**Background**

Primary schools teach geometry and first programming with small robots that draw on paper. Teachers want one that children take to at once. It should have a face that reacts and an ordinary pen whose line appears in plain sight. We will sell such a wheeled pen plotter through school catalogues, 1,500 a year.

**Goals**

- Draw on loose sheets on a table, without a cable.
- Take click pens with gel or fibre tips: barrel 10.2 to 10.5 mm, up to 140 mm long and 25 g. A child changes the pen without tools, pushing with up to 12 N.
- Press the tip down with at least 0.3 N, and lift it at least 2.5 mm.
- Turn a corner without standing still on the wet ink.
- Drive straight at 60 mm/s or more with the pen raised.
- Close a 100 mm square to within 1 mm.
- Show animated eyes to a child in front, with the pen's tip also in view.
- Run for 2.5 hours, and recharge overnight (12 hours) from USB-C.

**Constraints**

- At most 230 mm long, 130 mm deep and 160 mm high with its pen, and 450 g.
- One press on top stops all motion until the program restarts it.
- It survives a 30 N thumb on that stop, a 50 N hand leaning on top, and a 20 N knock beside the pen.
- It stops at a table's edge.
- Indoor use, with paper dust and sticky fingers.

The maker assembles in house, has a small machine shop, and buys from the usual trade suppliers: foundries, printers, sheet-metal and pressing shops, plastic and rubber moulders, spring makers, board makers and finishers.

---

## What the drawing asks

The corner rule and the visible face settle the layout. The leaning hand settles the strength. I take 370 g, or 3.6 N, as the expected mass. The origin is on the floor midway between the drive wheels, with x along the axle and the face looking along -y.

## Where the pen stands

| Choice | Alternative | Why it loses | Chosen |
|---|---|---|---|
| Pen | Midway on the axle | The robot must turn on the spot: 90° is 68 mm of wheel travel, 0.9 s on wet ink | 25 mm ahead of the axle, 15 mm outside one wheel |
| Pen | Ahead, in the middle | Stands in front of the eyes | As above |
| Body | Closed dome | Hides the pen | Open C; its arch guides the pen higher up |
| Drive | Motor in line with the wheel | A 10 mm high motor on a 10 mm high axle hangs 1 mm below the 6 mm belly | Motor above, with a 1:1 gear pair |
| Supply | Four AAA NiMH cells | About 4 Wh, against 3.3 W × 2.5 h = 8.3 Wh | One 18650 cell, 9.4 Wh |

With the tip ahead of the axle, the two wheel speeds together move it in any direction. The corner position costs speed: to move the tip sideways, the faster wheel runs 101/25 = 4 times as fast as the tip. Drawing in that direction is limited to 18 mm/s.

## Keeping the pen-side wheel loaded

The wheels stand 86 mm apart, and the castor touches down 48 mm behind the axle. The pen lies outside this triangle, so each newton on its tip takes about 1.6 N off the near wheel. The cell and servo therefore lie toward the pen. With the centre of mass an estimated 11 mm behind the axle, that wheel carries about 1.2 N with the pen up and 0.5 to 0.65 N with it down. At a friction of 0.6 it still pulls 0.3 N. Pressing harder, as an oil ballpoint wants, would unload it.

## Motors above their axles

Each N20 gearmotor (6 V, 150:1) gives 0.02 N m at the wheel, or 2 N at its 10 mm radius. The tyre slips first, at about 0.6 × 1.6 = 1 N. At 420°/s the robot travels 73 mm/s. Twelve encoder counts a motor turn give 12 × 150 / 62.8 = 29 counts a millimetre. The two encoder magnets are 5 mm apart, so a 1 mm steel screen stands between them.

The acetal gears have module 0.4 and 18 teeth. At the 0.035 N m current limit a tooth carries 9.7 N, or about 33 MPa at its root.

The axle's outer bearing lies in the wheel's middle plane, so an upright load hardly bends the axle. A 50 N hand on the arch's front edge puts up to 45 N on the tail wheel, and friction can add 27 N sideways at the floor. The housing's foot is weakest at its outer screw: (45 N × 16.5 mm + 27 N × 10.7 mm) / 4.5 mm³ = 229 MPa. That is under the typical 276 MPa yield of 6061-T6, but too near its guaranteed 240 MPa, so the 6 mm wide foot must grow wider. Two dowels in each foot line up the axles.

## A pen that floats

A soft O-ring in a brass sleeve grips the barrel, so no clamp is needed. A spring-loaded lever presses the sleeve down: 0.57 N × 5.2/10.85 = 0.27 N. With the weight of the sleeve and a 10 g pen, the tip gets 0.4 N.

The servo's cam stands 0.7 mm clear of the lever while drawing, so the tip follows the paper. A cam fixed to the lever would set the pen's height instead of its force. Turned 140°, the cam pushes the lever's tail down 2.1 mm and lifts the pen about 3 mm.

Lifting a 25 g pen asks about 0.002 N m. Holding the sleeve against a 12 N push asks 12 × 1.39 × 1.6 mm = 0.027 N m. The servo is rated at 0.05.

## Pieces and how they are made

| Pieces | Material | Process |
|---|---|---|
| Shells, cover, belly pan, jaw, underplate, pod, pad, bezel, slider cap | PC-ABS | Injection moulded |
| Window | Smoked PC | Injection moulded |
| Chassis, castor fork | PA6-GF30 | Injection moulded, bores finished after |
| Gears, cam, lever | Acetal | Injection moulded |
| Drive wheels, castor wheel | Acetal | Turned; drive wheels' D bores broached |
| Tyres | TPU | Moulded onto the wheels |
| Drive housings | Aluminium 6061-T6 | Milled |
| Motor plates; encoder screen | Aluminium 5052; galvanised steel | Laser cut |
| Axles, castor stem | Stainless 303 | Turned; axle flats milled |
| Pen sleeve, castor sleeve, spacers | Brass | Turned |
| Pen spring | Stainless 304 | Coiled |
| Boards | FR4 | Etched, reflowed |
| Display's backing | Foam | Laser cut |

At 1,500 a year, printed shells would need smoothing one by one, so the curved skins are moulded. The shells have 2 mm walls, and ribs and bosses with 0.7° of draft. The C stands 25° off the axle, and the front and back shells part square to it. Holes that lie across the mould's pull are drilled in a jig, which also puts the pen's holes in cap and deck in line.

Bought in: gearmotors, a 9 g servo, the protected cell, a 1.9 inch display, six MR63 bearings, light filaments, switches, sockets and plugs, the O-ring, pins, dowels and screws.

## Stop, edges and leads

The pad on the arch presses a 5 N switch. This clears a latch that cuts the wheel bridge and the servo supply until the controller sets it again. An infrared sensor looks down at each corner.

Every lead plugs into the main board, and plugs that fit each other's sockets have the same pin-out. The display lead passes through the deck. The stop and jaw-light leads climb the tail and follow the arch. No lead crosses a powered joint.

## Assembly and service

1. Fit castor, screen, pen lift and servo to the chassis.
2. Set it in the belly pan, and screw both drives through the two.
3. Add the main board, cell, edge sensors and flank lights.
4. Build the pod, shells, cover and jaw as one upper body.
5. Plug in its leads, lower it onto four posts, and screw it from below.
6. With the cam at 78° (an estimated 66° for the thinnest barrel, which slides in more lightly), push the pen in until it stands on the paper.

With the pen pulled out, four belly screws open the robot again. Loops in the leads let the upper body be lifted and unplugged.

## Check against the brief

| Target | Verdict |
|---|---|
| 1,500 a year | Processes suit it; not costed |
| 230 × 130 × 160 mm | Met: about 206 × 117 × 143, pen raised |
| 450 g | Met: 370 g expected |
| Pen range, 12 N push | To be tested: the O-ring is squeezed 25 % on the thickest barrel, 10 % on the thinnest |
| 0.3 N down, 2.5 mm up | Lift met by calculation: about 3 mm. Force to be tested: 0.4 N, less the sleeve's friction |
| Corners without standing | Met by the layout |
| 60 mm/s straight | Met: 73 mm/s |
| Square within 1 mm | To be tested |
| Eyes and tip in view | Eyes met. Tip to be tested: the lower jaw hides it from a child who looks down more steeply than about 45°; its rim may have to be cut back |
| 2.5 h | To be tested: 9.4 Wh × 0.9 / 3.3 W = 2.56 h. A worn cell falls short unless the lights, 1.1 W, are dimmed |
| Overnight charge | Met by calculation: 2.6 Ah / 0.3 A = 8.7 h, which leaves 3.3 h for the final taper |
| Stop on top | Met by the latch circuit |
| 30 N thumb, 50 N hand | To be tested, once the drive housings' feet are wider: the front shell alone bears an estimated 45 N briefly, then leans on the pod, whose share has to be worked out. The thumb's 30 N lands on the 5 N switch: its maker must confirm that load, or the pad needs a stop |
| 20 N knock | To be tested, fall included, once the pull on the jaw's two screws is known |
| Table edge | To be tested |
| Loose sheets, no cable | No cable: met, it carries its cell. Loose sheets: to be tested, since a wheel that runs off a small sheet could shift it |
| Paper dust, sticky fingers | To be tested: the gears' slots are open underneath and may need a shallow cap under them, clear of the teeth, which reach the housing's underside |

Weak spots still open:

- More than about 1.6 N down on the pen tips the robot forward, so the other hand must hold the arch while a pen goes in. The buyer hasn't yet agreed to that; otherwise the lower jaw needs skids. A knock on the jaw tips it too.
- A 50 N hand on the arch tips it backward if it leans further toward the tail than x = -21 mm, or -17 mm when the castor has swung forward after reversing. That holds along its middle; on its back edge it tips from about -6 mm, or 0 mm with the castor forward. The tail needs a skid.
- The pen-side wheel's middle lies only about 1.5 mm inside the line between its two edge sensors, and the castor can stand right on the back pair's line. The stopping distance must be calculated, and the sensors moved outward to suit.
- The sleeve has 0.08 mm of play over 6.6 mm. Alone, that would let the tip, 21 mm below its middle, wander 0.26 mm each way. Barrel play and gear backlash must be added, and the total set against the square's 1 mm.
- Wheels can cross wet ink on tight turns, so the program must order its strokes.

design.py (build123d, millimetres) builds the pieces and their assembly, and ends with product, the parts list, where each made piece names the folder of its shop programs. Its other words: bodies: what moves as one, the first standing still; joins: how the copies of a body hold; joints: a tree, each at 0 in the pose drawn; holds_by: the pair that keeps a setting, or hand, or load; stops: copies that meet at the end of a range; couples: gears, screws, belts and cables; followers: pushed along until they touch; rolls: how it runs on the floor; springs: their two ends; cables: drawn only; order: each copy with the way it comes from, and how far; show: about six seconds of the product at work; along: threaded on before the wire is fixed; in_place: wound, tied or threaded where it sits; yearly: how many are made in a year; spec: the ratings, loads, sizes and flows of such a product; drives: what moves each axis; tools: tool points with their payload. Part 1 of 3:

FILE: design.py
import functools
import math

from build123d import *


# The face looks along -y. The drive axle runs along x, and the origin lies on the floor midway between its wheels.

# ---- Skin: the C is spanned by smooth curves, each given by its control points, one row about every 20 mm
WALL, SEAM, GROOVE = 2, 0.2, 0.22  # shell wall, gap between two shells, depth of a moulded-in seam
DRAFT, SHUT_OFF = 0.7, 3.5  # degrees, on ribs, bosses and walls that run along a mould's pull, and where its halves slide shut on each other
SHELL_TURN, COVER_LEAN = 25, 15  # the shells part square to the C, so far off the axle; the top cover leaves its mould leaning to the tail
SHELLS = Plane(Rot(0, 0, -SHELL_TURN))  # y is the way in which the back shell comes off
COVER = Plane(SHELLS.location * Rot(0, -COVER_LEAN, 0))
LIP = 1.9, 1.2  # the chamfer inside the inner seam: along the flank, along the liner
SOLE = 6  # belly clearance
LIGHT_W, LIGHT_DEEP = 1.3, 1.5  # the light lines are flexible LED filaments: width, depth
LIGHTS = (9.7, 21.3), (22.8, 32.3)  # rows between which the outer seam opens for a light line
LIGHT_TAPER, LIGHT_TIP = 0.5, 0.45  # rows over which it opens, and from there to the filament's end
PAN_LINE, NOSE_LINE = (10.6, 17), (17, 20.8)  # rows of the fine grooves below and above the front light line
TAIL_SEAM, SOLE_FROM = 10.1, 13  # rows where top cover meets belly pan, and where the flat sole begins
CROWNING = (0.08, 0.55), (0.26, 1), (0.4, 1)  # section of the top cover: share of its width, share of its rise
FLANK = [  # outer seam or light line, shoulder, inner seam, roundness of the shoulder (0 a crease, 1 smooth)
    ((62.5, -13.5, 78), (61.5, -15.5, 76), (61.5, -15.5, 72.5), 0.6),  # front of the upper arm, from the jaw
    ((48, -7.5, 85), (44, -15, 80.5), (43.6, -15.3, 77), 0.2),
    ((31.5, -1.5, 92.5), (22.5, -17.5, 83), (23.1, -16.8, 80.7), 0),
    ((11.5, 2, 99), (1, -19.5, 84.5), (1.9, -17.2, 81.6), 0),
    ((-11, 5, 101.5), (-20.5, -20.5, 83.5), (-17.5, -16.6, 80.9), 0),
    ((-33, 7, 99.5), (-39, -20.5, 81), (-37.2, -17.8, 78.3), 0),
    ((-53.5, 8, 89.5), (-56.5, -20.5, 76), (-55, -20.5, 74), 0.05),
    ((-72.5, 8, 76.5), (-72, -15, 70.5), (-70, -20, 66), 0.5),  # front of the tail
    ((-90, 8.5, 64.5), (-88, -13, 61), (-81, -19.5, 58.5), 1),
    ((-106, 7, 51.5), (-99.5, -11.5, 49), (-87.5, -19.5, 48), 1),
    ((-111.1, 5.5, 32), (-102, -12.5, 35.5), (-87.5, -20, 38), 1),
    ((-105.5, -10.5, 16.5), (-94, -19, 22.5), (-80.5, -21, 29.5), 1),
    ((-88.5, -20.5, 10), (-79.5, -23, 17.5), (-69, -21.5, 24.5), 1),
    ((-68.5, -25, 10), (-62, -25, 16.5), (-54.5, -22, 23), 1),  # front of the lower arm
    ((-47.5, -27, 14.5), (-43, -25.5, 19.5), (-37.5, -22, 24), 1),
    ((-24.5, -27, 18.5), (-21, -24, 23), (-18.5, -22, 27), 1),
    ((-2.5, -27.5, 22), (-0.5, -24.5, 25.5), (1.5, -22, 29.5), 1),
    ((16.5, -30.1, 20.3), (17.5, -28.5, 25.2), (19.4, -24.5, 29.5), 1),
    ((30.9, -36.1, 16.2), (32.6, -34.7, 22.6), (35, -31.1, 28.4), 1),
    ((49.5, -42.5, 15.2), (48.6, -40.6, 24.4), (50.8, -39.7, 26.7), 1),  # round the pen
    ((65.7, -40.3, 21.6), (64.1, -38.7, 27.5), (64.7, -37.4, 28.2), 1),
    ((76.9, -26.7, 24.2), (76, -25.7, 27.4), (74.8, -24, 33.1), 1),
    ((82, -8.5, 20.3), (80.4, -7.7, 25.5), (79.5, -7.7, 29.1), 1),  # back of the lower arm
    ((88.3, 16.8, 16.7), (87.5, 17.1, 23.3), (87, 17.5, 28.7), 1),
    ((76.2, 45.1, 16.7), (74.4, 43.7, 23.3), (72.5, 41.9, 28.7), 1),
    ((53.9, 61.9, 18.9), (53.1, 59.9, 25), (51.5, 57, 29.5), 1),
    ((27.4, 68.4, 21), (26.4, 66.3, 25.9), (25.1, 63.4, 29.4), 1),
    ((-2, 67.9, 23), (0.5, 65.7, 27.7), (3.3, 64.4, 31.8), 1),
    ((-30.5, 66.1, 23), (-25.5, 64, 27.7), (-20.1, 61.8, 33.1), 1),
    ((-56.5, 58.6, 21.5), (-47.9, 58.3, 27.4), (-37.9, 57.6, 34.2), 1),
    ((-79.4, 51.5, 17.5), (-67.9, 53.5, 24.9), (-55.2, 54, 33.7), 1),  # back of the tail
    ((-98.6, 39.1, 20), (-83, 48.6, 27), (-66.6, 51, 34.9), 1),
    ((-102.7, 32.5, 30.5), (-93, 43, 35), (-74.5, 49, 40.5), 1),
    ((-100.9, 30.9, 52), (-90.9, 42.9, 49.3), (-73.5, 47.5, 49.5), 1),
    ((-83, 32.8, 64.6), (-81.6, 42.7, 60.4), (-69.5, 48.6, 59.5), 1),
    ((-64.4, 32.1, 77.5), (-66.1, 43.1, 70.9), (-57.5, 47.1, 67.1), 0.5),
    ((-44.5, 32.5, 90.5), (-47.9, 47.4, 77.8), (-43.5, 47.5, 74), 0.05),  # back of the upper arm
    ((-23.5, 31, 100.5), (-28.5, 46, 84), (-27, 47, 78.5), 0),
    ((-0.5, 29.5, 102.5), (-5, 43.5, 87.5), (-5.5, 44, 83), 0),
    ((22.5, 24.5, 100), (18, 37, 88.5), (18.5, 37.5, 84), 0),
    ((41, 16.5, 93.5), (40, 24.5, 86.5), (40, 25, 82.5), 0),
    ((55, 5.5, 85.5), (56, 10, 81.5), (56, 10.5, 78.5), 0.2),
    ((67, -5.5, 78), (66.5, -3.5, 76.5), (66.5, -3.5, 72.5), 0.6),
]
THROAT = [  # where the two shells meet inside the C, from the upper jaw to the pen
    (63, -9.5, 68.9), (50.4, -1.4, 74.5), (35.4, 8.6, 78.2), (16.5, 15, 79.6), (-0.5, 22, 78.9),
    (-14.7, 28.6, 76.3), (-25.2, 32.6, 70.5), (-34.5, 34, 64.7), (-40.5, 35.5, 58.5), (-43.5, 35, 53),
    (-44.1, 34.9, 47.4), (-40.1, 34.2, 42), (-32.4, 33.3, 37.3), (-20.1, 33.3, 35.5), (3, 35.1, 33.3),
    (26.5, 36.3, 31.9), (31.1, 29.9, 31.9), (35.8, 16.4, 32.5), (51.2, -4.6, 32.5), (57.7, -17.1, 33.3),
    (64.1, -18.5, 33.6), (68.1, -20.7, 33.8),
]
RIDGE = [  # middle of the top cover, from the upper jaw to the tail
    (65, -9.5, 80), (52, -1, 88.5), (37.5, 7.5, 96), (18, 13.5, 104.5), (-5.5, 17.5, 105.5),
    (-30, 19, 101), (-50, 20.5, 92.5), (-70.5, 20, 78.5), (-89, 20.5, 65.5), (-105.2, 18.9, 53),
    (-110.7, 17.7, 32.5),
]
BELLY = [  # chine, bilge and edge of the sole, from the tail round the pen and back
    ((-102.5, -5, 11.5), (-100.5, 5, 9), (-99.5, 13, 10)),
    ((-87, -18, 5.5), (-85, -3, 1.5), (-84, 14, 6)),
    ((-67, -23, 7), (-65, -12, 5), (-64, -2, 6)),
    ((-46, -25, 11), (-46, -12, 10.5), (-45, -2.5, 6)),
    ((-22, -25, 13), (-23, -11, 10), (-23, -4, 6)),
    ((0, -25, 14), (-1, -11, 10), (-2, -4, 6)),
    ((18, -28, 14), (18, -11, 10), (17, -4, 6)),
    ((32, -35.2, 14.2), (34, -13, 11), (33, -3.5, 6)),
    ((46.7, -40.5, 13.5), (49, -18, 14), (46, -3, 6)),
    ((60.9, -39.4, 14.5), (60, -19, 15.5), (56, -3, 6)),
    ((73.5, -29.5, 18), (68, -15, 14.5), (66, -1, 6)),
    ((81.8, -11.1, 19), (73.5, -3, 11.5), (71, 7, 6)),
    ((87.3, 16.4, 11.7), (79.9, 17, 6.5), (73, 20, 6)),
    ((75.8, 43.1, 9.2), (70.9, 40, 6), (66, 37, 6)),
    ((53.3, 60.1, 9.1), (51, 56, 6), (47, 51, 6)),
    ((26.7, 66.9, 9.6), (26, 63, 6), (24, 58, 6)),
    ((-2, 66.6, 9.6), (-2, 63, 6), (-2, 58, 6)),
    ((-29.8, 64.7, 9.6), (-29, 61, 6), (-28, 56, 6)),
    ((-56.7, 57.8, 9.1), (-57, 53, 6), (-57, 48, 6)),
    ((-81.1, 48.7, 9.6), (-82, 42, 6), (-81, 35, 6)),
    ((-95.9, 35.5, 13.6), (-97.9, 28.9, 11), (-99, 23, 10.5)),
]
LINER = 0, 0.13, 0.27, 0.41, 0.53, 0.65, 0.76, 0.85, 0.93, 1  # the curves that span the inside of the C, from lip to throat
HEEL, HEEL_H, HEEL_ROWS = (65, -19), 5, 3.5  # the deck sweeps up behind the pen: place, height, rows each side of the nose
HEEL_SPREAD = (4, 6.5), (8, 13)  # its reach toward tail and nose, and to the front and back

# ---- Pen and jaws
PEN_TIP, PEN_RAKE, PEN_L, PEN_D = (58, -25, 0), 2.5, 140, 10.5
PEN = Plane(Pos(*PEN_TIP) * Rot(0, PEN_RAKE, 0))
PEN_SEAMS, PEN_SEAM = ((-58, 87, 137), (-142, 94, 128)), (3, 0.2)  # down the pen's cap: angle, from, to; degrees wide, depth
PEN_PASS_D = 11  # its holes in cap and deck, drilled in line
SPINE_TURN = -30  # the upper arm meets its jaw at this angle to the axle
JAW = Plane(Pos(72, -25.5, 50.3) * Rot(0, 0, SPINE_TURN) * Rot(0, -3, 0) * Rot(23, 0, 0))  # middle of the jaw's light line
JAW_D, JAW_WALL, JAW_SEAT = 46.6, 1.6, (40.6, 1.7)  # rim; wall, and the seat for the underplate
JAW_FLARE, JAW_STEP = ((0.12, 0.09), (0.3, 0.32), (0.5, 0.57), (0.75, 0.81)), 0.35  # its bell: share of the height, share of the way in; the cap overhangs it
JAW_PANEL = ((87.7, 62), (89.8, 58.5), (92, 55.1), (94.8, 51.9), (96.9, 50)), ((56.8, 56.6), (55.2, 52.9), (53.5, 49))  # the two seams down the flare, seen square to the C
JAW_SCREWS, JAW_LUGS = ((4, -3), (1.5, 5.5)), ((3.8, 11.5), (-2, 16))  # screws from the underplate into the jaw, and from the jaw into each shell
JAW_PASS_D, JAW_LEAD, JAW_LEAD_D = 13, (-11, 10.5), 4.5  # the pen's way through jaw and underplate, and the light lead's
JAW_LEAD_WAY = (24, 20, 82), (34, 18.4, 80.6), (45, 19.5, 79.5), (55, 18.5, 77), (62, 17.8, 74), (66, 16.6, 69.5), (65.6, 14.8, 64.5), (65.4, 14.9, 60.8)  # along the C, across it and up
UNDERPLATE_T, UNDERPLATE_RING = 1.8, (18.8, 20.15, 1.5)  # the spigot's two radii and its top
JAW_POCKET_W, JAW_POCKET_TURN, JAW_LIGHT_ARC = 4, 115, 354  # passes the filament's lead, between its two ends
NECK = JAW.offset(9.5)  # where the flare meets the cap, which is the end of the upper arm
NECK_RING = [
    (12.9, 8.8), (9.5, -0.7), (2, -8.9), (-6.3, -13.3), (-13.6, -11.8), (-18.3, -4.2),
    (-20.3, 6.2), (-16.2, 14.6), (-9, 20.4), (-1.6, 22.3), (5.4, 20.9), (10.7, 16.7),
]
HEAD = [  # three rings of control points, each from the ridge round the front to the throat and back, lead the arm into the cap
    [(86.8, -23.4, 76.6), (85.9, -27.3, 72), (81.3, -27.4, 63.5), (73.4, -24.5, 57.2), (64.7, -20.4, 57.7), (60.2, -15.7, 61.5),
     (61.5, -11.2, 64.4), (64, -8.3, 65), (69.7, -8.2, 67.5), (77.1, -9.5, 70.2), (82, -12.8, 72.5), (85.1, -17.1, 74.9)],
    [(86, -25, 64.5), (82.8, -29.9, 63.8), (75.2, -32.5, 63.5), (65.4, -31.9, 64.5), (56.8, -27.9, 66.8), (54.5, -20.8, 66.5),
     (58, -13.6, 65.5), (63.9, -8.7, 64.9), (70.5, -7.3, 66.6), (76.7, -9.1, 68.6), (81.3, -13.3, 68.8), (84.5, -18.5, 67)],
    [(85.5, -27.5, 67.4), (79.5, -31.8, 64), (70, -35.4, 60.9), (60.2, -36.2, 59.9), (53.3, -32, 61.3), (52.1, -23.7, 62),
     (55.8, -14.8, 63.3), (63.3, -8.9, 65.1), (71, -7.8, 68.3), (77.6, -10.4, 71), (82.4, -15.2, 71.4), (85.1, -21.2, 69.8)],
]
HEAD_LEAD = 0.25  # rows for which the arm keeps its way
HEAD_COLUMNS = 0.012, 0.3, 0.6, 0.9, 1.27, 1.63, 2, 2.33, 2.66, 2.97, 3, 3.03, 3.35, *(3.7 + 2.288 * share for share in LINER)  # where the arm's curves meet those rings
CAP_SEAM = [  # the outer seam runs on round the cap; seen square to the C
    (65.2, 77.6), (68.7, 76.2), (72.6, 74.2), (78.6, 70.6), (82.4, 67.5), (83.6, 64.6), (81.7, 61.3), (76.6, 58.2),
    (70, 56.1), (65.1, 55.7), (60.7, 56.7), (58.6, 59.2), (58.7, 61.6), (60.3, 63.6), (62, 64.7),
]
NOSE_SEAM = (74.7, 29.2), (74.8, 27.8), (75.4, 26.4), (76.3, 25.2), (77, 24.5)  # down the lower jaw's flank; seen square to the C
SCRIBE_D, SCRIBE_DEEP = 0.6, 0.18  # these finer seams

# ---- Pod and face
FACE_Y, BEZEL_Y, WINDOW_Y, POD_SEAM_Y = -5, -9.5, -12, 7
POD_LAP = 1.05, 1.75, 1  # the front's tongue lies in a rebate of the back: its two insets, and its length
POD_POLE = 8, 55  # x and z toward which the pod's back closes
POD_FRONT = (FACE_Y, 0, 1, -1.3), (-1, 0.42, 1, -0.75), (3, 0.78, 1, -0.3), (POD_SEAM_Y, 1, 1, 0)  # y, blend from face to girth, size, inset
POD_BACK = (POD_SEAM_Y + SEAM, 1, 1, 0), (11, 1, 0.98, 0), (17, 1, 0.915, 0), (23, 1, 0.785, 0), (28, 1, 0.585, 0), (31.5, 1, 0.33, 0), (32.5, 1, 0.14, 0)
POD_FRONT_ROOM = (FACE_Y + WALL, 0.1, 1, 1), (2, 0.58, 1, 1.5), (POD_SEAM_Y + 1, 0.98, 1, 1.9)
POD_BACK_ROOM = (POD_SEAM_Y - 1, 1, 1.005, 2), (11, 1, 0.975, 2), (17, 1, 0.905, 2.1), (22, 1, 0.785, 2.3), (26.5, 1, 0.585, 2.3), (29.5, 1, 0.33, 1.6), (30.4, 1, 0.14, 0.6)
FACE = [  # x and z round the black bezel
    (-40, 52), (-38, 59.5), (-31.5, 68.5), (-23, 75.5), (1, 77), (25.5, 77), (37, 75), (41.5, 66.5),
    (42.5, 58), (39, 46), (29, 36.5), (13.5, 32.5), (-11.5, 31.5), (-26.5, 33.5), (-36.5, 41.5),
]
GIRTH = [  # x and z round the seam of the pod
    (-58, 50), (-53, 59), (-43, 68), (-25, 77), (1.5, 79.5), (31, 78.5), (44.5, 74.5), (51.5, 66.5),
    (51.5, 59), (46.5, 46), (35.5, 36.5), (16.5, 31), (-12, 29.5), (-36, 33), (-53, 40.5),
]
BEZEL_INSETS = 1.2, 2.6, 3.6  # front edge, window rebate, opening
WINDOW_BACK, WINDOW_BOW, MASK_T = -7.7, (290, 85), 1  # radii across and up; the bezel's floor masks all but the panel's active area
EYE_PITCH, EYE_X, EYE_Z, EYE_W, EYE_UP, EYE_DOWN, EYE_LEAN = 26, 2.5, 55, 13, 9.6, 6.8, 3
EYE_T, EYE_RASTER = 0.1, (1.1, 0.04)  # pitch and depth of the scan lines
PANEL, PANEL_ACTIVE, PANEL_LEDGE, FOAM = (49.7, 25.8, 1.5), (42.7, 22.7), 1.95, (42, 24, 6)  # 1.9 inch panel; its ledge and flex are at the -x end, and put the active area off centre
FACE_BOARD = Plane(Pos(0, 1, EYE_Z + 1) * Rot(-90, 0, 0))
FACE_BOARD_SIZE, FACE_SCREW_X, FACE_SOCKET, FACE_FLEX = (68, 29, 9), 30, (12.5, 7), (-13, 0)  # width, height, corner
FLEX_SLOT_X, FLEX_SLOT = -23.5, (9, 2)  # takes the flex to the board's back
POD_SEAT = Plane(Pos(5, 1, 30.43) * Rot(-DRAFT, -4.8, 0))  # where the pod's two feet stand on the deck
POD_FEET, POD_FOOT_W, POD_FOOT_H, POD_SOLES = ((-9.5, 0), (9.5, 0)), 4.4, 7.4, (3.2, 0)  # degrees by which each sole rises toward the back with the deck
POD_LEAD, POD_LEAD_D, POD_NOTCH = (0, 4), 11, 4.5  # the hole in the deck passes the face lead's plug, the notch in the pod its wires

# ---- Crown pad
PAD = Plane(Pos(14.2, 13.5, 101.6) * Rot(0, 0, -12) * Rot(0, 11, 0))
PAD_L, PAD_W, PAD_PLAY, PAD_TRAVEL = 39, 11, 0.3, 0.25
PAD_LIFT = 0.4  # it lies on the switch, this far under its collar, so that no scatter of the mouldings holds the switch down
PAD_TOP = (-19.5, -0.2), (0, 4.3), (19.5, 1.9)  # its crown, along and above the cover's chord
CROWN = Plane(PAD.origin, x_dir=PAD.y_dir.cross(COVER.z_dir), z_dir=COVER.z_dir)  # the pad moves the way in which the cover leaves its mould
PAD_WALL, PAD_FLANGE_Z, PLUNGER_D = 1.6, (-4.6, -3.6), 2
BUTTON_BOARD_Z, BUTTON_H = -11.9, 4.3
BUTTON_BOARD, BUTTON_SCREW, BUTTON_LEADS = (18, 22), (2.5, 8.5), (-7, 0)

# ---- Screws and bosses
SCREW, PILOT, CLEAR, BOSS_D, WELL_D, SUNK_D = 2.2, 1.9, 2.5, 4.4, 4.8, 4.2
SMALL, SMALL_PILOT, SMALL_CLEAR, SMALL_BOSS_D = 1.7, 1.5, 2, 3.8
LUG_T, LUG_W, WELL_FLOOR, RIB_T, LEAD_IN = 1.6, 6.4, 2, 1.2, 0.3
DOWEL_D, DOWEL_L, DOWEL_FREE = 2, 4, 2.03  # and the holes in nylon that slip over them
ARCH_SCREWS = (34, 21.5, 85), (-24, 8, 88), (-71, -17, 67), (-91, -29, 39)  # along the C, across it and up: the top cover's lugs
FRONT_POSTS, BACK_POSTS = ((-55, 6), (26, 8.7)), ((-59, 42), (65, 32))  # belly screws, through the chassis's posts into a rib of each shell
POST_Z, POST_D, POST_GRIP, PAN_WELL_D, SOCKET_ROOM = 23.3, 4.6, 4.6, 7.4, 0.8

# ---- Wheel drives; x counts from the robot's middle
TRACK, WHEEL_D, TYRE_W, TYRE_T, TYRE_LIP = 86, 20, 6, 1.3, 0.4
AXLE_Z = WHEEL_D / 2
DOME_D, DOME_H, DOME_IN_H, WHEEL_ROOM_D = 16, 2.2, 1.4, 8.6  # domed sides; the room for the housing's spigot
MODULE, TEETH, GEAR_W, BACKLASH = 0.4, 18, 2.4, 0.03
HUB_D, GEAR_HUB, GEAR_PILOT_D, D_LEAD_IN = 3.9, 0.6, 4.9, 0.2  # the pilot centres the axle's gear in the housing's lip
MESH_ROOM = 0.05  # added to the centre distance, since both gears swell when they are pressed on
MOTOR_Z = AXLE_Z + MODULE * TEETH + MESH_ROOM
MOTOR_X, MOTOR_SHAFT_L, MOTOR_FLAT, MOTOR_SCREW_PITCH = 32.5, 5, 1.2, 9  # N20 gearmotor, ordered with its shaft 5 long instead of 10
SCREEN_T, SCREEN = 1, ((1.8, 8.6), (6.5, 14), (6.5, 21), (4.5, 22.6))  # steel screen between the two encoders' magnets: half its outline
SHAFT_D, SHAFT_FLAT = 3, 2.5  # N20 shaft, axles and castor stem
BEARING_D, BEARING_W, SEAT_D, SPACER_L, LIP_D = 6, 2.5, 5.99, 2, 5.2  # MR63 bearings in N7 seats
MOTOR_PLATE_T, GEAR_SLOT, HOUSING_W, HOUSING_R, SPIGOT_D = 1.2, (3.1, 10.4, 1.3), 19, 4, 7.6
SLOT_X = MOTOR_X + MOTOR_PLATE_T
BEARING_X = SLOT_X + GEAR_SLOT[0] + 0.4
SPIGOT_X = 38.2, BEARING_X + 2 * BEARING_W + SPACER_L
GEAR_X = BEARING_X - GEAR_HUB - GEAR_W
PINION_HUB = GEAR_X - MOTOR_X - MOTOR_FLAT + D_LEAD_IN  # it stops on the end of the shaft's flat
HOUSING_Z, PLATE_SCREWS = (12.7, 15.5), ((-7.8, 13.8), (7.8, 13.8))  # where it reaches its width, and its top
MOTOR_PLATE_TOP = 14, 21  # width and height of its upper edge
MOTOR_PILOT_D, PLATE_HOLE_D, PLATE_SINK_D = 4.2, 1.8, 3.4
FOOT_X, FOOT_W, FOOT_TOP, FOOT_SCREWS, FOOT_DOWELS = 14.5, 6, 12, (20.5, 26.5), (16.5, 30.3)  # the dowels put both axles in line
FOOT_CLEAR, FOOT_HEAD_D = 2.4, 4.5  # countersunk M2, through pan and chassis
COLLAR_D, COLLAR_W, WHEEL_SEAT_L, SPACER_BORE = 4, 0.5, 3.4, 3.1  # on the axle
WHEEL_PLAY = 0.7
GRIP = 0.04  # interference of the D holes, a side; the flats carry the torque, the housing's slot keeps the gears on and the pan's openings the wheels
TYRE_KEY = 2, 0.8  # the tyres are moulded onto a knurled seat with a groove: its width and depth

# ---- Castor
CASTOR, TRAIL, CASTOR_CROWN = (20, 44.5), 3.5, 0.4  # its hard tread is crowned, so that it swivels without scrub
PIN_D, PIN_TIGHT, PIN_FREE, STEM_TIGHT = 2, 1.95, 2.1, 2.8  # hinge pins, and the holes that grip them or turn on them
PIN_KNURL, STEM_KNURL = (2.04, 1.4), (2.83, 3.1)  # knurled ends, diameter and length; the stem's still passes through its bearings
FORK_GAP, FORK_W, FORK_Z = 11, 14, (20.8, 23.7, 24.1)  # crown's underside and top, bearing's underside
CASTOR_WELL_D, CASTOR_SLEEVE_D, CASTOR_FLANGE = 29, 8, (11, 0.8)
CASTOR_SLEEVE_L, STEM_HEAD, CASTOR_TOP = 2 * BEARING_W + 0.8, (4, 0.6), FORK_Z[2] + 5.2

# ---- Pen lift, in the pen's frame
SLEEVE_D, SLEEVE_BORE, GUIDE_BORE, SLEEVE_Z, SLEEVE_EDGE = 13.92, 10.6, 14, (18, 24.6), 0.15
GRIP_RING, GRIP_GROOVE = (10, 1), (12, 22.5, 23.9)  # a soft silicone O-ring in the bore holds the pen: bore and cord; the groove's root, from and to
LIFT_GROOVE = 12, 18.85, 21.25  # takes the lever's nose: root, from and to
PEN_SINK, PEN_RISE, PEN_STROKE = 0.8, 3.3, 3.2  # from the drawing height down to the pan and up to the deck; what the cam lifts
TOWER = Plane(Pos(PEN.offset(22).origin.X, PEN_TIP[1], 0))  # the chassis's frame round sleeve, lever and cam stands upright
TOWER_W, TOWER_ROOM, TOWER_Y, NOSE_SLOT = 18, 15.2, (8.6, 26.2, 27.4, 29), 4  # where its room begins, its right wall drops, its room and it itself end
BRIDGE_Y, BRIDGE_Z, GUIDE_TOP = (9.6, 14.8), (27.6, 29), 26.3  # the bridge seats the spring
KEEL, KEEL_RISE = ((-10, 18.2), (2, 17.8), (8, 16), (16, 13), (24, 9.6), (29.5, 6)), 0.16  # the frame's underside follows the belly, which rises toward the nose
PIVOT, LEVER_NOSE, LEVER_TAIL = (17.4, 21.2), (6.55, 20, 1.05), (25.2, 15.9, 0.8)  # y, z and radius
NOSE_GAP = 0.2  # between the lever's nose and the groove's root
LEVER_T, LEVER_HUB_D, LEVER_PLAY, LEVER_SWING, LEVER_PIN_L = 3, 4.3, 0.3, 18.2, 18
LEVER_BACK, LEVER_BELLY = ((19, 21.4), (20.6, 16.6), (21.5, 15.9)), ((16, 18.4), (18.4, 13.6), (23.5, 13.6))  # the tail is cranked round the cam's screw
SPRING_AT, SPRING_SPIGOT, SPRING_TAB = (12.2, 21.4), (3, 1.2), 1.4  # y and z of its seat on the lever
SPRING_D, SPRING_WIRE, SPRING_COILS, SPRING_FREE = 4, 0.3, 7, 9  # 0.57 N, halved by the lever; with its own weight and the sleeve's, a gel pen draws with 0.4 N
CAM_D, CAM_THROW, CAM_T, CAM_WEB, CAM_GAP, CAM_TURN = 11.2, 1.6, 2.8, 0.9, 0.7, 140  # the gap lets the pen follow the paper
PEN_GIVE = 0.8  # the sleeve sinks this far, by the lever's play and flex, while a pen is pushed through its O-ring
CAM_GIVE = PEN_GIVE * (LEVER_TAIL[0] - PIVOT[0]) / (PIVOT[0] - LEVER_NOSE[0])
CAM_SET = round(math.degrees(math.acos(1 - (CAM_GAP + CAM_GIVE) / CAM_THROW)))  # here the lever holds the sleeve at its drawing height against a pen that is pushed down onto the paper
SERVO_CASE, SERVO_EARS, SERVO_HOLES = (22.8, 12.2, 6.8, 15.9, 6.1), (32.3, 2.5), (8.6, -19.2)  # 9 g servo: length, width, above and below its ears, end to axis
SPLINE_D, SPLINE_TEETH, SPLINE_Z = 4.8, 21, (10.8, 13.8)
SERVO_AT, SERVO_BED = (37.3, LEVER_TAIL[1] + LEVER_TAIL[2] + CAM_GAP + CAM_D / 2 - CAM_THROW), 50  # y of its ears and z of its axis; where its bed ends
SERVO = Plane(TOWER.from_local_coords((0, *SERVO_AT)), x_dir=(-1, 0, 0), z_dir=(0, -1, 0))

# ---- Chassis, cell and boards
SOLE_T, PLATE_T = 1.8, 1.6
FLOOR = SOLE + SOLE_T  # the chassis lies on the pan's floor
PLATE_TOP = FLOOR + PLATE_T
PLATE = [(-68, 1), (-52, -1), (-32, -3.4), (48.5, -3.4), (48.5, 3.4), (68.6, 3.4), (68.6, 30), (70.5, 33), (67, 38), (60, 38), (55.5, 31.5), (37.5, 46.5), (35, 53), (24, 56), (-4, 56), (-36, 54), (-63, 48)]
WHEEL_NOTCH = (32, 48.5), (-5, 11)  # x from the middle, and y
PLATE_WINDOWS = ((-42, -20), (34, 47)), ((-14, -1), (44, 52)), ((-50, -30), (16, 25))
RIB_TOP, SOCKET_TOP, SOCKET_D = 11.6, 11, PAN_WELL_D + SOCKET_ROOM + 2.2
RIBS = ((-31, 23), 4.4), ((-59, -20), 12.4), ((28, 50.5), 12.4), ((-59, -20), 29), ((49.5, 62), 28.5), (-59, (8, 38.5)), (49.5, (12, 29))  # carry the posts' load round the wheels
CELL_D, CELL_L, CELL_AT, CELL_PLAY = 18.6, 68, (-24.5, 20.7), 0.6  # 18650 cell with its protection circuit
CELL_Z, CRADLES = FLOOR + 1 + CELL_D / 2, (-21, 8, 32)
CELL_HOOKS, HOOK = ((-13, -1), (15, -1), (1.5, 1), (39, 1)), (4, 1.2, 0.55, 3.3)  # x and side; width, thickness, barb, and its height over the cell's axis
FLOOR_SCREW = 58, 7.3  # draws the pen lift's foot onto the pan
CHASSIS_GATE, GATE_ROOM = (0, 13.7), (5, 0.6)  # a pocket in the pan takes the stub of the chassis's sprue
BOARD_T, THIN_BOARD_T, BOARD_Z = 1.6, 1, 13.5
MAIN_BOARD = [(-86, 0), (-62, 0), (-62, 14.5), (-27, 14.5), (-27, 30), (-19, 30), (-19, 34.5), (-2, 34.5), (-2, 58.9), (-33, 58.9), (-52, 53), (-52, 38.5), (-69, 38.5), (-71.5, 36), (-86, 36)]
MAIN_HOLES = (-65.5, 3.5), (-55.5, 32.5), (-33, 51.5), (-5.5, 38)
SOCKETS = {  # ways, x, y, turn; plugs that fit each other's sockets have the same pin-out
    "button": (2, -50, 31, 90), "servo": (4, -30.5, 29, 90), "tail motor": (6, -43.5, 18, 0), "pen motor": (6, -33, 18, 0), "face": (8, -55.5, 18, 0),
    "front tail sensor": (3, -68, 10.6, 180), "front pen sensor": (3, -77.3, 10.6, 180), "back pen sensor": (3, -5.5, 45.5, 90), "back tail sensor": (3, -61.5, 30, 90),
}
LIGHT_SOCKETS, LIGHT_PLUG = {"front strip": (-82, 3.6, 0), "jaw strip": (-75, 3.6, 0), "back strip": (-47.5, 49.5, 0)}, (0.8, 2.2, 2.6)  # JST SUR: pitch, depth, height
PLUG_H, CELL_SOCKET, CELL_PLUG, WIRE_PITCH = 6.3, (-16, 38.4), (2.5, 5.75, 9.8), 3.6  # JST SH and XH
USB_AT, SWITCH_AT, PORT_Y, PORT_X, PORT_Z = (-9.5, 56.45), (-23, 56.6), (59.25, 60.25), (-29, -2.5), 20.1
SLIDER, SLIDER_Y = (6, 4.2), (60.6, 67.5)  # cap on the power switch's lever, which stands out of the recess
SENSORS = (-73, -9, 6, 180), (42.5, -21.6, 13, -90), (49, 50, 6, -35), (-75.5, 42, 12.5, 22)  # x, y, z of the face, turn: one looks down at each corner, outside the wheels
SENSOR_BOARD, SENSOR_SCREW_X, SENSOR_LEADS = ((9, -4.2), (10.6, -2.6), (10.6, 3), (7, 7.8)), 8.2, 5.6  # half the board's outline
SENSOR_WINDOW, SENSOR_H = (11, 6.6), 7  # TCRT5000, 10.2 x 5.8 x 7


# ======== The skin's surfaces ========

LAST = len(FLANK) - 1  # a row t of the front faces row LAST - t of the back
NOSE = LAST // 2  # the row at which the two shells meet beside the pen


def along(rows, t, closed=False):
    """The point at t of the smooth curve (a cubic B-spline) that the rows control."""
    n = len(rows)
    i = math.floor(t) if closed else min(max(math.floor(t), 0), n - 2)
    s, pick = t - i, lambda k: rows[k % n] if closed or 0 <= k < n else rows[0] * 2 - rows[1] if k < 0 else rows[-1] * 2 - rows[-2]
    weights = (1 - s) ** 3, 3 * s**3 - 6 * s * s + 4, 3 * (s + s * s - s**3) + 1, s**3
    return sum((pick(i + k - 1) * (w / 6) for k, w in enumerate(weights) if k), pick(i - 1) * (weights[0] / 6))


def steps(start, end, per_row=5):
    count = max(round(abs(end - start) * per_row), 3)
    return [start + (end - start) * k / count for k in range(count + 1)]


@functools.cache
def cage():
    """The curves that span the skin: outer seam, shoulder, inner seam, and the three of the outer band."""
    seam, shoulder, inner = ([Vector(row[k]) for row in FLANK] for k in range(3))
    band = []
    for t in range(LAST + 1):
        if (row := min(t, LAST - t)) < len(RIDGE):
            rise = Vector(RIDGE[row]) - (seam[t] + seam[LAST - t]) / 2
            band.append([seam[t] + (seam[LAST - t] - seam[t]) * across + rise * up for across, up in CROWNING])
        else:
            band.append([Vector(p) for p in BELLY[t - len(RIDGE)]])
    return seam, shoulder, inner, *zip(*band)


@functools.cache
def outline(t):
    """Half a section of the C at row t: seven points from the band's middle to the outer seam, four over the flank to the inner seam, then lip and throat."""
    a, b, c, g, h, k = (along(rows, t) for rows in cage())
    e = along([Vector(p) for p in THROAT], min(t, LAST - t))
    bow = lambda p, q, r, s: p * (1 - s) ** 2 + q * (2 * s * (1 - s)) + r * s * s
    band = [bow(k, h, (g + h) / 2, s / 3) for s in range(3)] + [bow((g + h) / 2, g, a, s / 3) for s in range(4)]
    first, second = (b - a).length, (c - b).length
    sag = ((b - a) / first - (c - b) / second) * (along([row[3] for row in FLANK], t) / (4 * (first + second)))
    lip = c + (c - b).normalized() * LIP[0] + (e - c).normalized() * LIP[1]
    return [*band, (a + b) / 2 + sag * first**2, b, (b + c) / 2 + sag * second**2, c, lip, e]


@functools.cache
def heading(t):
    """How each point of the outline moves from row to row."""
    return [(q - p) / 0.004 for p, q in zip(outline(t - 0.002), outline(t + 0.002))]


def liner_normal(t, share):
    p, run = outline(t), heading(t)
    return (p[12] - p[11]).cross(run[11] + (run[12] - run[11]) * (0.9 * share)).normalized()


@functools.cache
def inward(t):
    """For each point of the outline, the step that leads one millimetre into the wall."""
    mitre = lambda m, n: (m + n) / (1 + m.dot(n))
    p, run = outline(t), heading(t)
    n = [(p[j + 1] - p[j]).cross(run[j] + run[j + 1]).normalized() for j in range(10)]
    middle = Vector(0, 0, 1) if abs(p[0].Z - SOLE) < 1e-6 else (p[0] - outline(LAST - t)[0]).cross(run[0] - heading(LAST - t)[0]).normalized()
    b, c, lip, e = p[9:]
    flank, liner = (c - b).normalized(), (e - lip).normalized()
    corner = c + flank * LIP[0] + mitre(n[9], liner_normal(t, 0)) * WALL
    way = [mitre(middle, n[0]), *(mitre(n[j - 1], n[j]) for j in range(1, 10)), (corner - flank * 0.6 - c) / WALL, (corner + liner * 0.5 - lip) / WALL, mitre(liner_normal(t, 1), liner_normal(LAST - t, 1))]
    way[5], way[7], way[9] = ((way[j - 1] + way[j + 1]) / 2 for j in (5, 7, 9))
    return way


def seam_at(t):
    """The outer seam at row t: its place, the way across it toward the flank, the way into the wall, and half its width, which opens for the light line."""
    p, opening = outline(t), min(max(0, *(min(t - start, end - t) / LIGHT_TAPER for start, end in LIGHTS)), 1)
    across, run, way = ((p[7] - p[6]).normalized() - (p[5] - p[6]).normalized()).normalized(), heading(t)[6].normalized(), inward(t)[6]
    half = SEAM / 2 + LIGHT_W / 2 * opening * opening * (3 - 2 * opening)
    return p[6] + way.normalized() * (half * math.sqrt(max(way.length**2 - 1, 0))), (across - run * across.dot(run)).normalized(), way, half


def rails(sections, closed=False):
    """One spline through each point of a series of sections."""
    return [Edge.make_spline(list(points), periodic=closed, parameters=list(range(len(points) + closed))) for points in zip(*sections)]


def strips(curves, creases):
    """Faces lofted across the curves, one from each crease to the next."""
    return [Shell.make_loft([Wire([c]) for c in curves[i:j + 1]], ruled=j - i == 1).face() for i, j in zip(creases, creases[1:])]


def ruled(a, b):
    return Face.make_surface_from_curves(a, b)


def end_caps(outer, inner, which):
    """Faces that close a wall between its outer and inner strips: 1 its far end, 3 its near end."""
    return [ruled(o.edges()[k], i.edges()[k]) for o, i in zip(outer, inner) for k in which]


def sewn(faces):
    return Solid(Shell(faces))


def bar(sections):
    """A solid through a series of polygons."""
    curves = rails(sections)
    return sewn([*map(ruled, curves, curves[1:] + curves[:1]), *(Face(Wire.make_polygon(s)) for s in (sections[0], sections[-1]))])


def heel(p):
    """How far a point of the deck is raised where that sweeps up behind the pen."""
    off = [(p - Vector(HEEL)).dot(way) for way in (SHELLS.x_dir, SHELLS.y_dir)]
    return Vector(0, 0, HEEL_H * math.exp(-sum((far / reach[far > 0]) ** 2 for far, reach in zip(off, HEEL_SPREAD))))


@functools.cache
def side_section(t, depth):
    """A shell's section at row t, so deep in its wall: flank to the shoulder, flank to the inner seam, that seam's groove, lip and liner."""
    p, way = outline(t), inward(t)
    seam, across, _, half = seam_at(t)
    sunk = lambda j, q=None: (q or p[j]) + way[j] * depth
    bow = lambda a, m, b: [a * ((1 - s) * (1 - 2 * s)) + m * (4 * s * (1 - s)) + b * (s * (2 * s - 1)) for s in (1 / 3, 2 / 3, 1)]
    start, (near, far) = sunk(6, seam + across * half), (sunk(10, p[10] + (p[k] - p[10]).normalized() * (1.5 * GROOVE)) for k in (9, 11))
    groove = sunk(10) + (p[10] - p[9]).cross(heading(t)[10]).normalized() * (GROOVE * (1 - depth / WALL))
    ends = sunk(11) - liner_normal(t, 0) * depth, sunk(12, p[12] + (p[11] - p[12]).normalized() * (SEAM / 2)) - liner_normal(t, 1) * depth
    liner = [ends[0] + (ends[1] - ends[0]) * share + liner_normal(t, share) * depth for share in LINER]
    points = [start, *bow(start, sunk(7), sunk(8)), *bow(sunk(8), sunk(9), near), groove, far, (far + liner[0]) / 2, *liner]
    return [q + heel(q) * min(k / 7, 1) for k, q in enumerate(points)] if abs(t - NOSE) < HEEL_ROWS else points


def arm_section(t, depth):
    """Half of the upper arm's section, from the ridge to the throat."""
    band, other = ([p + way * depth for p, way in zip(outline(row), inward(row))] for row in (t, LAST - t))
    ridge = (band[0] + other[0]) / 2
    return [ridge + (band[0] - ridge).normalized() * (SEAM / 2), band[1], band[4], *side_section(t, depth)]


@functools.cache
def head_at(end, s):
    """The section of the head, front (end 0) or back (end LAST), between the arm (s = 0) and the neck (1)."""
    side, weights = -1 if end else 1, [math.comb(5, k) * s**k * (1 - s) ** (5 - k) for k in range(6)]
    rings = [*([Vector(p) for p in ring] for ring in HEAD), [NECK.from_local_coords((*p, 0)) for p in NECK_RING]]
    controls = [[p, p + (p - q) * (HEAD_LEAD / 0.01), *(along(ring, side * c, True) for ring in rings)] for p, q, c in zip(arm_section(end, 0), arm_section(end + side * 0.01, 0), HEAD_COLUMNS)]
    return [sum((p * w for p, w in zip(points, weights)), Vector()) for points in controls]


@functools.cache
def head_normals(end, s):
    """They point into the wall."""
    other = head_at(LAST - end, s)
    ring, columns = [other[1], *head_at(end, s), other[-2]], [-1, *HEAD_COLUMNS, 7]
    beside = lambda j, way: next(p for p, c in zip(ring[j::way], columns[j::way]) if abs(c - columns[j]) > 0.1)
    return [(q - p).cross(beside(j, 1) - beside(j, -1)).normalized() * (-1 if end else 1) for j, (p, q) in enumerate(zip(head_at(end, s - 0.01), head_at(end, s + 0.01)), 1)]


def head_section(end, s, depth):
    """That section so deep in the wall, which starts as the arm's and ends flat on the neck."""
    fade = lambda far: max(1 - far / 0.35, 0) ** 2
    start = [(q - p) / WALL - n for p, q, n in zip(arm_section(end, 0), arm_section(end, WALL), head_normals(end, 0))]
    finish = [(flat := n - NECK.z_dir * n.dot(NECK.z_dir)) / flat.length**2 - n for n in head_normals(end, 1)]
    return [p + (n + a * fade(s) + b * fade(1 - s)) * depth for p, n, a, b in zip(head_at(end, s), head_normals(end, s), start, finish)]


def skins(curves, creases):
    """Faces lofted across curves that are each a run of edges."""
    return [face for i, j in zip(creases, creases[1:]) for face in Shell.make_loft([Wire(c) for c in curves[i:j + 1]], ruled=j - i == 1).faces()]


def wall(outer, inner):
    """The solid between two like sets of faces, closed along their free edges."""
    pairs = [(a @ 0.5, a, b) for o, i in zip(outer, inner) for a, b in zip(o.edges(), i.edges())]
    return sewn([*outer, *inner, *(ruled(a, b) for middle, a, b in pairs if sum((middle - other).length < 0.01 for other, _, _ in pairs) == 1)])


@functools.cache
def shell_wall(end, outside=0.0, inside=WALL):
    """The front (end 0) or back (end LAST) of the C, from the neck over the arch and round the tail to the nose."""
    rows = [*steps(0, NOSE - HEEL_ROWS), *steps(NOSE - HEEL_ROWS, NOSE - 0.005, 10)[1:]]

    def faces(depth):
        head = rails([head_section(end, s, depth) for s in steps(1, 0, 16)])
        body = [Edge.make_spline(list(points), parameters=rows) for points in zip(*(side_section(abs(end - t), depth) for t in rows))]
        return skins([[edge] for edge in head], (0, 3)) + skins(list(zip(head[3:], body)), (0, 3, 6, 7, 8, 10, 13, 16, 19))
    return wall(faces(outside), faces(inside))


def band_wall(start, end, round_nose=False, outside=0.0, inside=WALL):
    """The outer band between two rows, from the front seam to the back one; round_nose carries it on round the pen, with the flat sole."""
    def section(t, depth):
        seam, across, _, half = seam_at(t)
        return [p + way * depth for p, way in zip([*outline(t)[:6], seam - across * half], inward(t))]
    skins, rims, soles = [], [], []
    for depth in (outside, inside):
        run = lambda a, b: rails([section(t, depth) for t in steps(a, b)])
        front, back = run(start, end), run(LAST - start, LAST - end)
        middle = strips([front[0], back[0]], (0, 1))
        if round_nose:
            nose, back = run(end, LAST - end), run(LAST - end, LAST - start)
            faces = Shell.make_loft([Wire(edges) for edges in zip(front, nose, back)]).faces()
            skins.append([faces[0], *middle, faces[2], faces[1]])
            soles.append(Face(Wire([nose[0], Edge.make_line(nose[0] @ 1, nose[0] @ 0)])))
        else:
            skins.append([*strips(front, (0, 6)), *middle, *strips(back, (0, 6))])
        rims.append([front[-1], back[-1], *([nose[-1]] if round_nose else [])])
    outer, inner = skins
    caps = end_caps(outer[:2], inner[:2], (3,)) + end_caps(outer[2:3], inner[2:3], (1,)) if round_nose else end_caps(outer, inner, (1, 3))
    return sewn([*outer, *inner, *soles, *caps, *map(ruled, *rims)])


def seam_strip(start, end, corners):
    """A strip along the light line; corners(the rim's depth) gives its section: so far across the seam, into the wall and down the band."""
    def section(t):
        seam, across, way, _ = seam_at(t)
        run = heading(t)[6].normalized()
        way, band = (v - run * v.dot(run) for v in (way, outline(t)[5] - seam))
        return [seam + across * up + way.normalized() * deep + band.normalized() * down for up, deep, down in corners(way.length * WALL)]
    return bar([section(t) for t in steps(start, end)])


def tube(points, d):
    way = Edge.make_spline(points)
    return Solid.sweep(Face(Wire.make_circle(d / 2, Plane(way @ 0, z_dir=way % 0))), Wire([way]))


def loop(points):
    """A smooth ring through an even number of points, in two halves."""
    n = len(points)
    tangent = lambda k: (points[(k + 1) % n] - points[k - 1]) / 2
    return [Edge.make_spline((points + points[:1])[k:k + n // 2 + 1], [tangent(k), tangent((k + n // 2) % n)], parameters=list(range(n // 2 + 1)), scale=False) for k in (0, n // 2)]


def pod_ring(y, blend=1.0, size=1.0, inset=0.0):
    """A ring of the pod at depth y: between the face's outline (blend 0) and the girth (1), scaled toward the pod's back, and drawn in by inset."""
    rows = [Vector(f[0], y, f[1]) * (1 - blend) + Vector(g[0], y, g[1]) * blend for f, g in zip(FACE, GIRTH)]
    middle = Vector(POD_POLE[0], y, POD_POLE[1])
    at = lambda t: middle + (along(rows, t, True) - middle) * size
    return Wire(loop([at(t) + Vector(0, 1, 0).cross(at(t + 0.01) - at(t - 0.01)).normalized() * inset for t in steps(0, len(rows), 2)[:-1]]))


def flare_ring(height, share, inset=0.0):
    """A ring of the jaw's flare, so far above its light line and so far on the way from its rim to the neck."""
    neck = [along([Vector(p) for p in NECK_RING], t, True) for t in steps(0, len(NECK_RING), 2)[:-1]]
    middle, points = sum(neck, Vector()) / len(neck), []
    for p in neck:
        out = (p - middle).normalized()
        points.append(JAW.from_local_coords((p - out * JAW_STEP) * share + out * (JAW_D / 2 * (1 - share)) - out * inset + Vector(0, 0, height)))
    return Wire(loop(points))


def scribed(body, line):
    """The groove of a fine seam that is drawn on a body's front, square to the C."""
    drawn, points = Edge.make_spline([SHELLS.from_local_coords((u, -80, z)) for u, z in line]), []
    for share in steps(0, 1, drawn.length):
        p, normal = body.find_intersection_points(Axis(drawn @ share, SHELLS.y_dir))[0]
        points.append(p + normal * (SCRIBE_D / 2 - SCRIBE_DEEP))
    return tube(points, SCRIBE_D)


def scribed_along(rows, j, share, deep=SCRIBE_DEEP):
    """The groove of a fine seam that follows the C, so far from point j of its outline to the next."""
    at = lambda points: points[j] + (points[j + 1] - points[j]) * share
    return tube([at(outline(t)) - at(inward(t)).normalized() * (SCRIBE_D / 2 - deep) for t in steps(*rows)], SCRIBE_D)


# ======== Features ========

UP = Align.CENTER, Align.CENTER, Align.MIN
CUT = Mode.SUBTRACT
SLOPE, SHUT_SLOPE = (math.tan(math.radians(angle)) for angle in (DRAFT, SHUT_OFF))
X, Y, Z = Vector(1, 0, 0), Vector(0, 1, 0), Vector(0, 0, 1)


def peg(d, start, end, on=Plane.XY, at=((0, 0),), mode=Mode.ADD):
    """Cylinders along a plane's normal, from start to end."""
    with Locations(*[on.location * Pos(x, y, start) for x, y in at]):
        Cylinder(d / 2, end - start, align=UP, mode=mode)


def block(x, y, z, on=Plane.XY, mode=Mode.ADD):
    """A box between two values of x, y and z."""
    with Locations(on.location * Pos(sum(x) / 2, sum(y) / 2, sum(z) / 2)):
        Box(abs(x[1] - x[0]), abs(y[1] - y[0]), abs(z[1] - z[0]), mode=mode)


def both(width):
    return -width / 2, width / 2


def mirrored(half):
    """A whole outline from its right half."""
    return [(side * u, v) for side in (1, -1) for u, v in half[::side]]


def polygon(points, on=Plane.XY):
    return Face(Wire.make_polygon([on.from_local_coords((u, v, 0)) for u, v in points]))


def turn(profile, on=Plane.XY, mode=Mode.ADD):
    """Revolves a profile of (radius, height) about a plane's normal; a third value rounds that corner."""
    corners = [(on.from_local_coords((r, 0, z)), rounding) for r, z, *rounding in profile]
    face = Face(Wire.make_polygon([at for at, _ in corners]))
    for at, rounding in corners:
        face = face.fillet_2d(*rounding, face.vertices().sort_by_distance(at)[:1]) if rounding else face
    revolve(face, Axis(on.origin, on.z_dir), mode=mode)

def cone(d, tip, root, on=Plane.XY, at=((0, 0),), mode=Mode.ADD):
    """Bosses or cored holes along a plane's normal: d across at the tip, and wider toward the root by the draft."""
    with Locations(*[on.location * Pos(x, y, tip) * Rot(180 * (root < tip), 0, 0) for x, y in at]):
        Cone(d / 2, d / 2 + abs(root - tip) * SLOPE, abs(root - tip), align=UP, mode=mode)


def prism(points, tip, root, on=Plane.XY, slope=SLOPE):
    """A rib or pocket along a plane's normal: its outline, anticlockwise, holds at the tip and grows toward the root by the draft."""
    points = [Vector(p) for p in points]
    outs = [(q - p).normalized().cross(Z) for p, q in zip(points, points[1:] + points[:1])]
    small = [on.from_local_coords(p + Z * tip) for p in points]
    large = [on.from_local_coords(p + Z * root + (m + n) * (abs(root - tip) * slope / (1 + m.dot(n)))) for p, m, n in zip(points, outs[-1:] + outs, outs)]
    return sewn([Face(Wire.make_polygon(ring)) for ring in (small, large, *zip(small, large, large[1:] + large[:1], small[1:] + small[:1]))])


def oblong(x, y):
    return [(x[0], y[0]), (x[1], y[0]), (x[1], y[1]), (x[0], y[1])]


def around(middle, width):
    return middle - width / 2, middle + width / 2


def drill(holes):
    """Holes that are drilled in a jig after moulding; each is its mouth, its way, diameter, depth and countersink."""
    for mouth, way, d, depth, sink in holes:
        lip = [(sink / 2 + 0.5, -0.5), (d / 2, (sink - d) / 2)] if sink else [(d / 2, -0.5)]
        turn([(0, -0.5), *lip, (d / 2, depth), (0, depth)], Plane(mouth, z_dir=way), CUT)


def side_view(frame, x):
    """The plane across a frame at x, with its y and z as the sketch's axes."""
    return Plane(frame.location * Plane.YZ.offset(x).location)


def up_to(blank, skin, start):
    """What lies of a blank on the start's side of a skin."""
    return min(blank.cut(skin).solids(), key=lambda s: s.distance_to(start))


def post(skin, start, way, d, length=45):
    """A round boss, d across at start, that ends in the middle of the wall it meets."""
    return up_to(Solid.make_cone(d / 2, d / 2 + length * SLOPE, length, Plane(start, z_dir=way)), skin, start)


@functools.cache
def outer_half(name):
    """The outer half of a wall, on which bosses end."""
    return {"front": lambda: shell_wall(0, inside=WALL / 2), "back": lambda: shell_wall(LAST, inside=WALL / 2),
            "cover": lambda: band_wall(0, TAIL_SEAM + 0.5, inside=WALL / 2), "belly": lambda: band_wall(TAIL_SEAM, SOLE_FROM, True, inside=WALL / 2)}[name]()


def across(at, side=1):
    """A frame whose z runs across the C, toward the back shell (side 1) or the front one (-1), and whose y points up."""
    return Plane(at, x_dir=SHELLS.x_dir * -side, z_dir=SHELLS.y_dir * side)


def arch_screw(k, side=1):
    """The frame of a screw across the arch, on the middle of the cover's lug."""
    return across(SHELLS.from_local_coords(ARCH_SCREWS[k]), side)


def ribbed_post(skin, on, d, length=45):
    """Such a boss along a frame's z, with a gusset under it."""
    gusset = [Wire.make_polygon([on.from_local_coords((x, y, z)) for x, y in oblong(both(RIB_T + 2 * z * SLOPE), (-d / 2 - 0.2 * z, 0.4 - d / 2))]) for z in (1, length - 1)]
    return up_to(Solid.make_cone(d / 2, d / 2 + length * SLOPE, length, on) + Solid.make_loft(gusset, ruled=True), skin, on.origin)


def post_rib(skin, at, side):
    """The rib that takes a belly screw, and runs from its post to the flank."""
    start = across((*at, POST_Z), side)
    return up_to(prism(oblong(both(BOSS_D - 0.2), (POST_D / 2 * SLOPE, 19)), -BOSS_D / 2 - 0.3, 60, start), skin, start.origin)


def jaw_lug(skin, k, side, reach, height):
    """The block in the cap that takes a screw from the jaw; it is flush with the neck."""
    start = across(NECK.from_local_coords((*JAW_LUGS[k], 0)), side)
    blank = prism(oblong(both(BOSS_D - 0.2), (-15, height)), -reach, 30, start).split(NECK, Keep.TOP)
    return up_to(blank, skin, start.origin)


def pod_loft(rows):
    return Solid.make_loft([pod_ring(*row) for row in rows])


def face_outline(y, inset):
    return Face(pod_ring(y, 0, 1, inset))


def eye_outline():
    """An egg: two half ellipses."""
    return Face(Wire([Edge.make_ellipse(EYE_W / 2, high, Plane(Rot(0, 0, -EYE_LEAN)), start, start + 180) for high, start in ((EYE_UP, 0), (EYE_DOWN, 180))]))


def pad_outline(grow, z):
    """The crown pad's oval, so far above the cover's chord."""
    return Face(Wire([Edge.make_ellipse(PAD_L / 2 + grow, PAD_W / 2 + grow, Plane(Pos(CROWN.z_dir * (z / CROWN.z_dir.dot(PAD.z_dir))) * PAD.location))]))


def pad_column(grow, tip, root):
    """That oval drawn out along the pad's travel, and wider toward the root by the draft."""
    return Solid.make_loft([pad_outline(grow + 1.5 * abs(z - tip) * SLOPE, z).outer_wire() for z in (tip, root)], ruled=True)


def pad_crown(depth):
    """What lies under the pad's top, so far below it; the top is a piece of a ring."""
    crown, bow = Edge.make_three_point_arc(*(PAD.from_local_coords((x, 0, z)) for x, z in PAD_TOP)), PAD_W * 0.75
    section = Plane(crown.arc_center, x_dir=PAD.y_dir, z_dir=PAD.x_dir).location * Pos(0, crown.radius - bow)
    r = bow - depth
    with BuildLine(mode=Mode.PRIVATE) as line:
        ThreePointArc((-r * 0.96, r * 0.28), (0, r), (r * 0.96, r * 0.28))
        Polyline((r * 0.96, r * 0.28), (r * 0.96, -12), (-r * 0.96, -12), (-r * 0.96, r * 0.28))
    return Solid.revolve((section * Face(line.wire())).rotate(Axis(crown.arc_center, PAD.y_dir), -40), 80, Axis(crown.arc_center, PAD.y_dir))


def cut_d_hole(mouth, end):
    """A tight D hole along z, with a lead-in at its mouth."""
    r, way = SHAFT_D / 2 + D_LEAD_IN, math.copysign(1, end - mouth)
    with Locations((0, 0, min(mouth, end))):
        add(Solid.make_cylinder(SHAFT_D / 2 - GRIP, abs(end - mouth)) - Solid.make_box(4, 2, abs(end - mouth), Plane((-2, SHAFT_FLAT - SHAFT_D / 2 - GRIP, 0))), mode=CUT)
    turn([(0, mouth), (r, mouth), (r - 1, mouth + way), (0, mouth + way)], mode=CUT)


def spline_teeth(grow=0.0):
    """Corners of the servo's 21-tooth spline."""
    return [((SPLINE_D / 2 - 0.25 * (k % 2) + grow) * math.cos(a), (SPLINE_D / 2 - 0.25 * (k % 2) + grow) * math.sin(a)) for k in range(2 * SPLINE_TEETH) for a in [k * math.pi / SPLINE_TEETH]]


def gear_outline():
    """Involute teeth, 20 degrees, the first on +x."""
    pitch = MODULE * TEETH / 2
    base, tip, root = pitch * math.cos(math.radians(20)), pitch + MODULE, pitch - 1.25 * MODULE
    involute = lambda r: math.tan(a := math.acos(min(base / r, 1))) - a
    half = lambda r: (math.pi * MODULE - 2 * BACKLASH) / (4 * pitch) + involute(pitch) - involute(r)
    at = lambda r, a: Vector(r * math.cos(a), r * math.sin(a))
    radii, edges = (root, base, pitch, (pitch + tip) / 2, tip), []
    for a in (k * math.tau / TEETH for k in range(TEETH)):
        rise, fall = ([at(r, a + side * half(r)) for r in radii[::-side]] for side in (-1, 1))
        edges += [Edge.make_spline(rise), Edge.make_three_point_arc(rise[-1], at(tip, a), fall[0]), Edge.make_spline(fall),
                  Edge.make_three_point_arc(fall[-1], at(root, a + math.pi / TEETH), at(root, a + math.tau / TEETH - half(root)))]
    return Face(Wire(edges))


def sensor_frame(k):
    """On the underside of a sensor's board."""
    x, y, z, angle = SENSORS[k]
    return Plane(Pos(x, y, z + SENSOR_H) * Rot(0, 0, angle))


def axle_frame(side):
    """Along the axle, outward on the pen's side (1) or the tail's (-1); x points down."""
    return Plane(Rot(0, 0, 90 - 90 * side) * Pos(0, 0, AXLE_Z) * Rot(0, 90, 0))


def trough(r, x, side):
    """Room for what is lowered to the axle between two values of x: round below it, straight above."""
    peg(2 * r, *x, axle_frame(side), mode=CUT)
    block((-20, 0), both(2 * r), x, axle_frame(side), CUT)


FACE_SCREWS = (-FACE_SCREW_X, 0), (FACE_SCREW_X, 0)
BUTTON_SCREWS = [(side * BUTTON_SCREW[0], side * BUTTON_SCREW[1]) for side in (-1, 1)]
SENSOR_SCREWS = (-SENSOR_SCREW_X, 0), (SENSOR_SCREW_X, 0)
FOOT_HOLES, FOOT_PINS = ([(side * x, 0) for side in (-1, 1) for x in row] for row in (FOOT_SCREWS, FOOT_DOWELS))
SPRING_L = BRIDGE_Z[0] - SPRING_AT[1] - 0.05
SPRING_FOOT, SPRING_TOP = (PEN.from_local_coords((0, *SPRING_AT)) + PEN.z_dir * z for z in (0, SPRING_L))
PANEL_AT = Plane(FACE_BOARD.location * Pos(EYE_X, 0, -FOAM[2]) * Rot(180, 0, 0))  # behind the middle of the panel's active area, looking forward


# ======== Shells ========

FRONT_SHELL_HOLES = [
    (PEN.offset(68).origin, -PEN.z_dir, PEN_PASS_D, 43, 0), (NECK.from_local_coords((*JAW_LUGS[0], 0)), NECK.z_dir, PILOT, 5.4, 0),
    *((Vector(*at, POST_Z), Z, PILOT, POST_GRIP, 0) for at in FRONT_POSTS),
    *((POD_SEAT.from_local_coords((*at, -WALL)), POD_SEAT.z_dir, CLEAR, 4, SUNK_D + 0.2) for at in POD_FEET), (POD_SEAT.from_local_coords((*POD_LEAD, -WALL)), POD_SEAT.z_dir, POD_LEAD_D, 7, 0),
]
BACK_SHELL_HOLES = [(NECK.from_local_coords((*JAW_LUGS[1], 0)), NECK.z_dir, PILOT, 5.4, 0), *((Vector(*at, POST_Z), Z, PILOT, POST_GRIP, 0) for at in BACK_POSTS)]
COVER_HOLES = [(arch_screw(k).offset(LUG_T / 2).origin, -SHELLS.y_dir, CLEAR, LUG_T + 2, 0) for k in range(len(ARCH_SCREWS))]
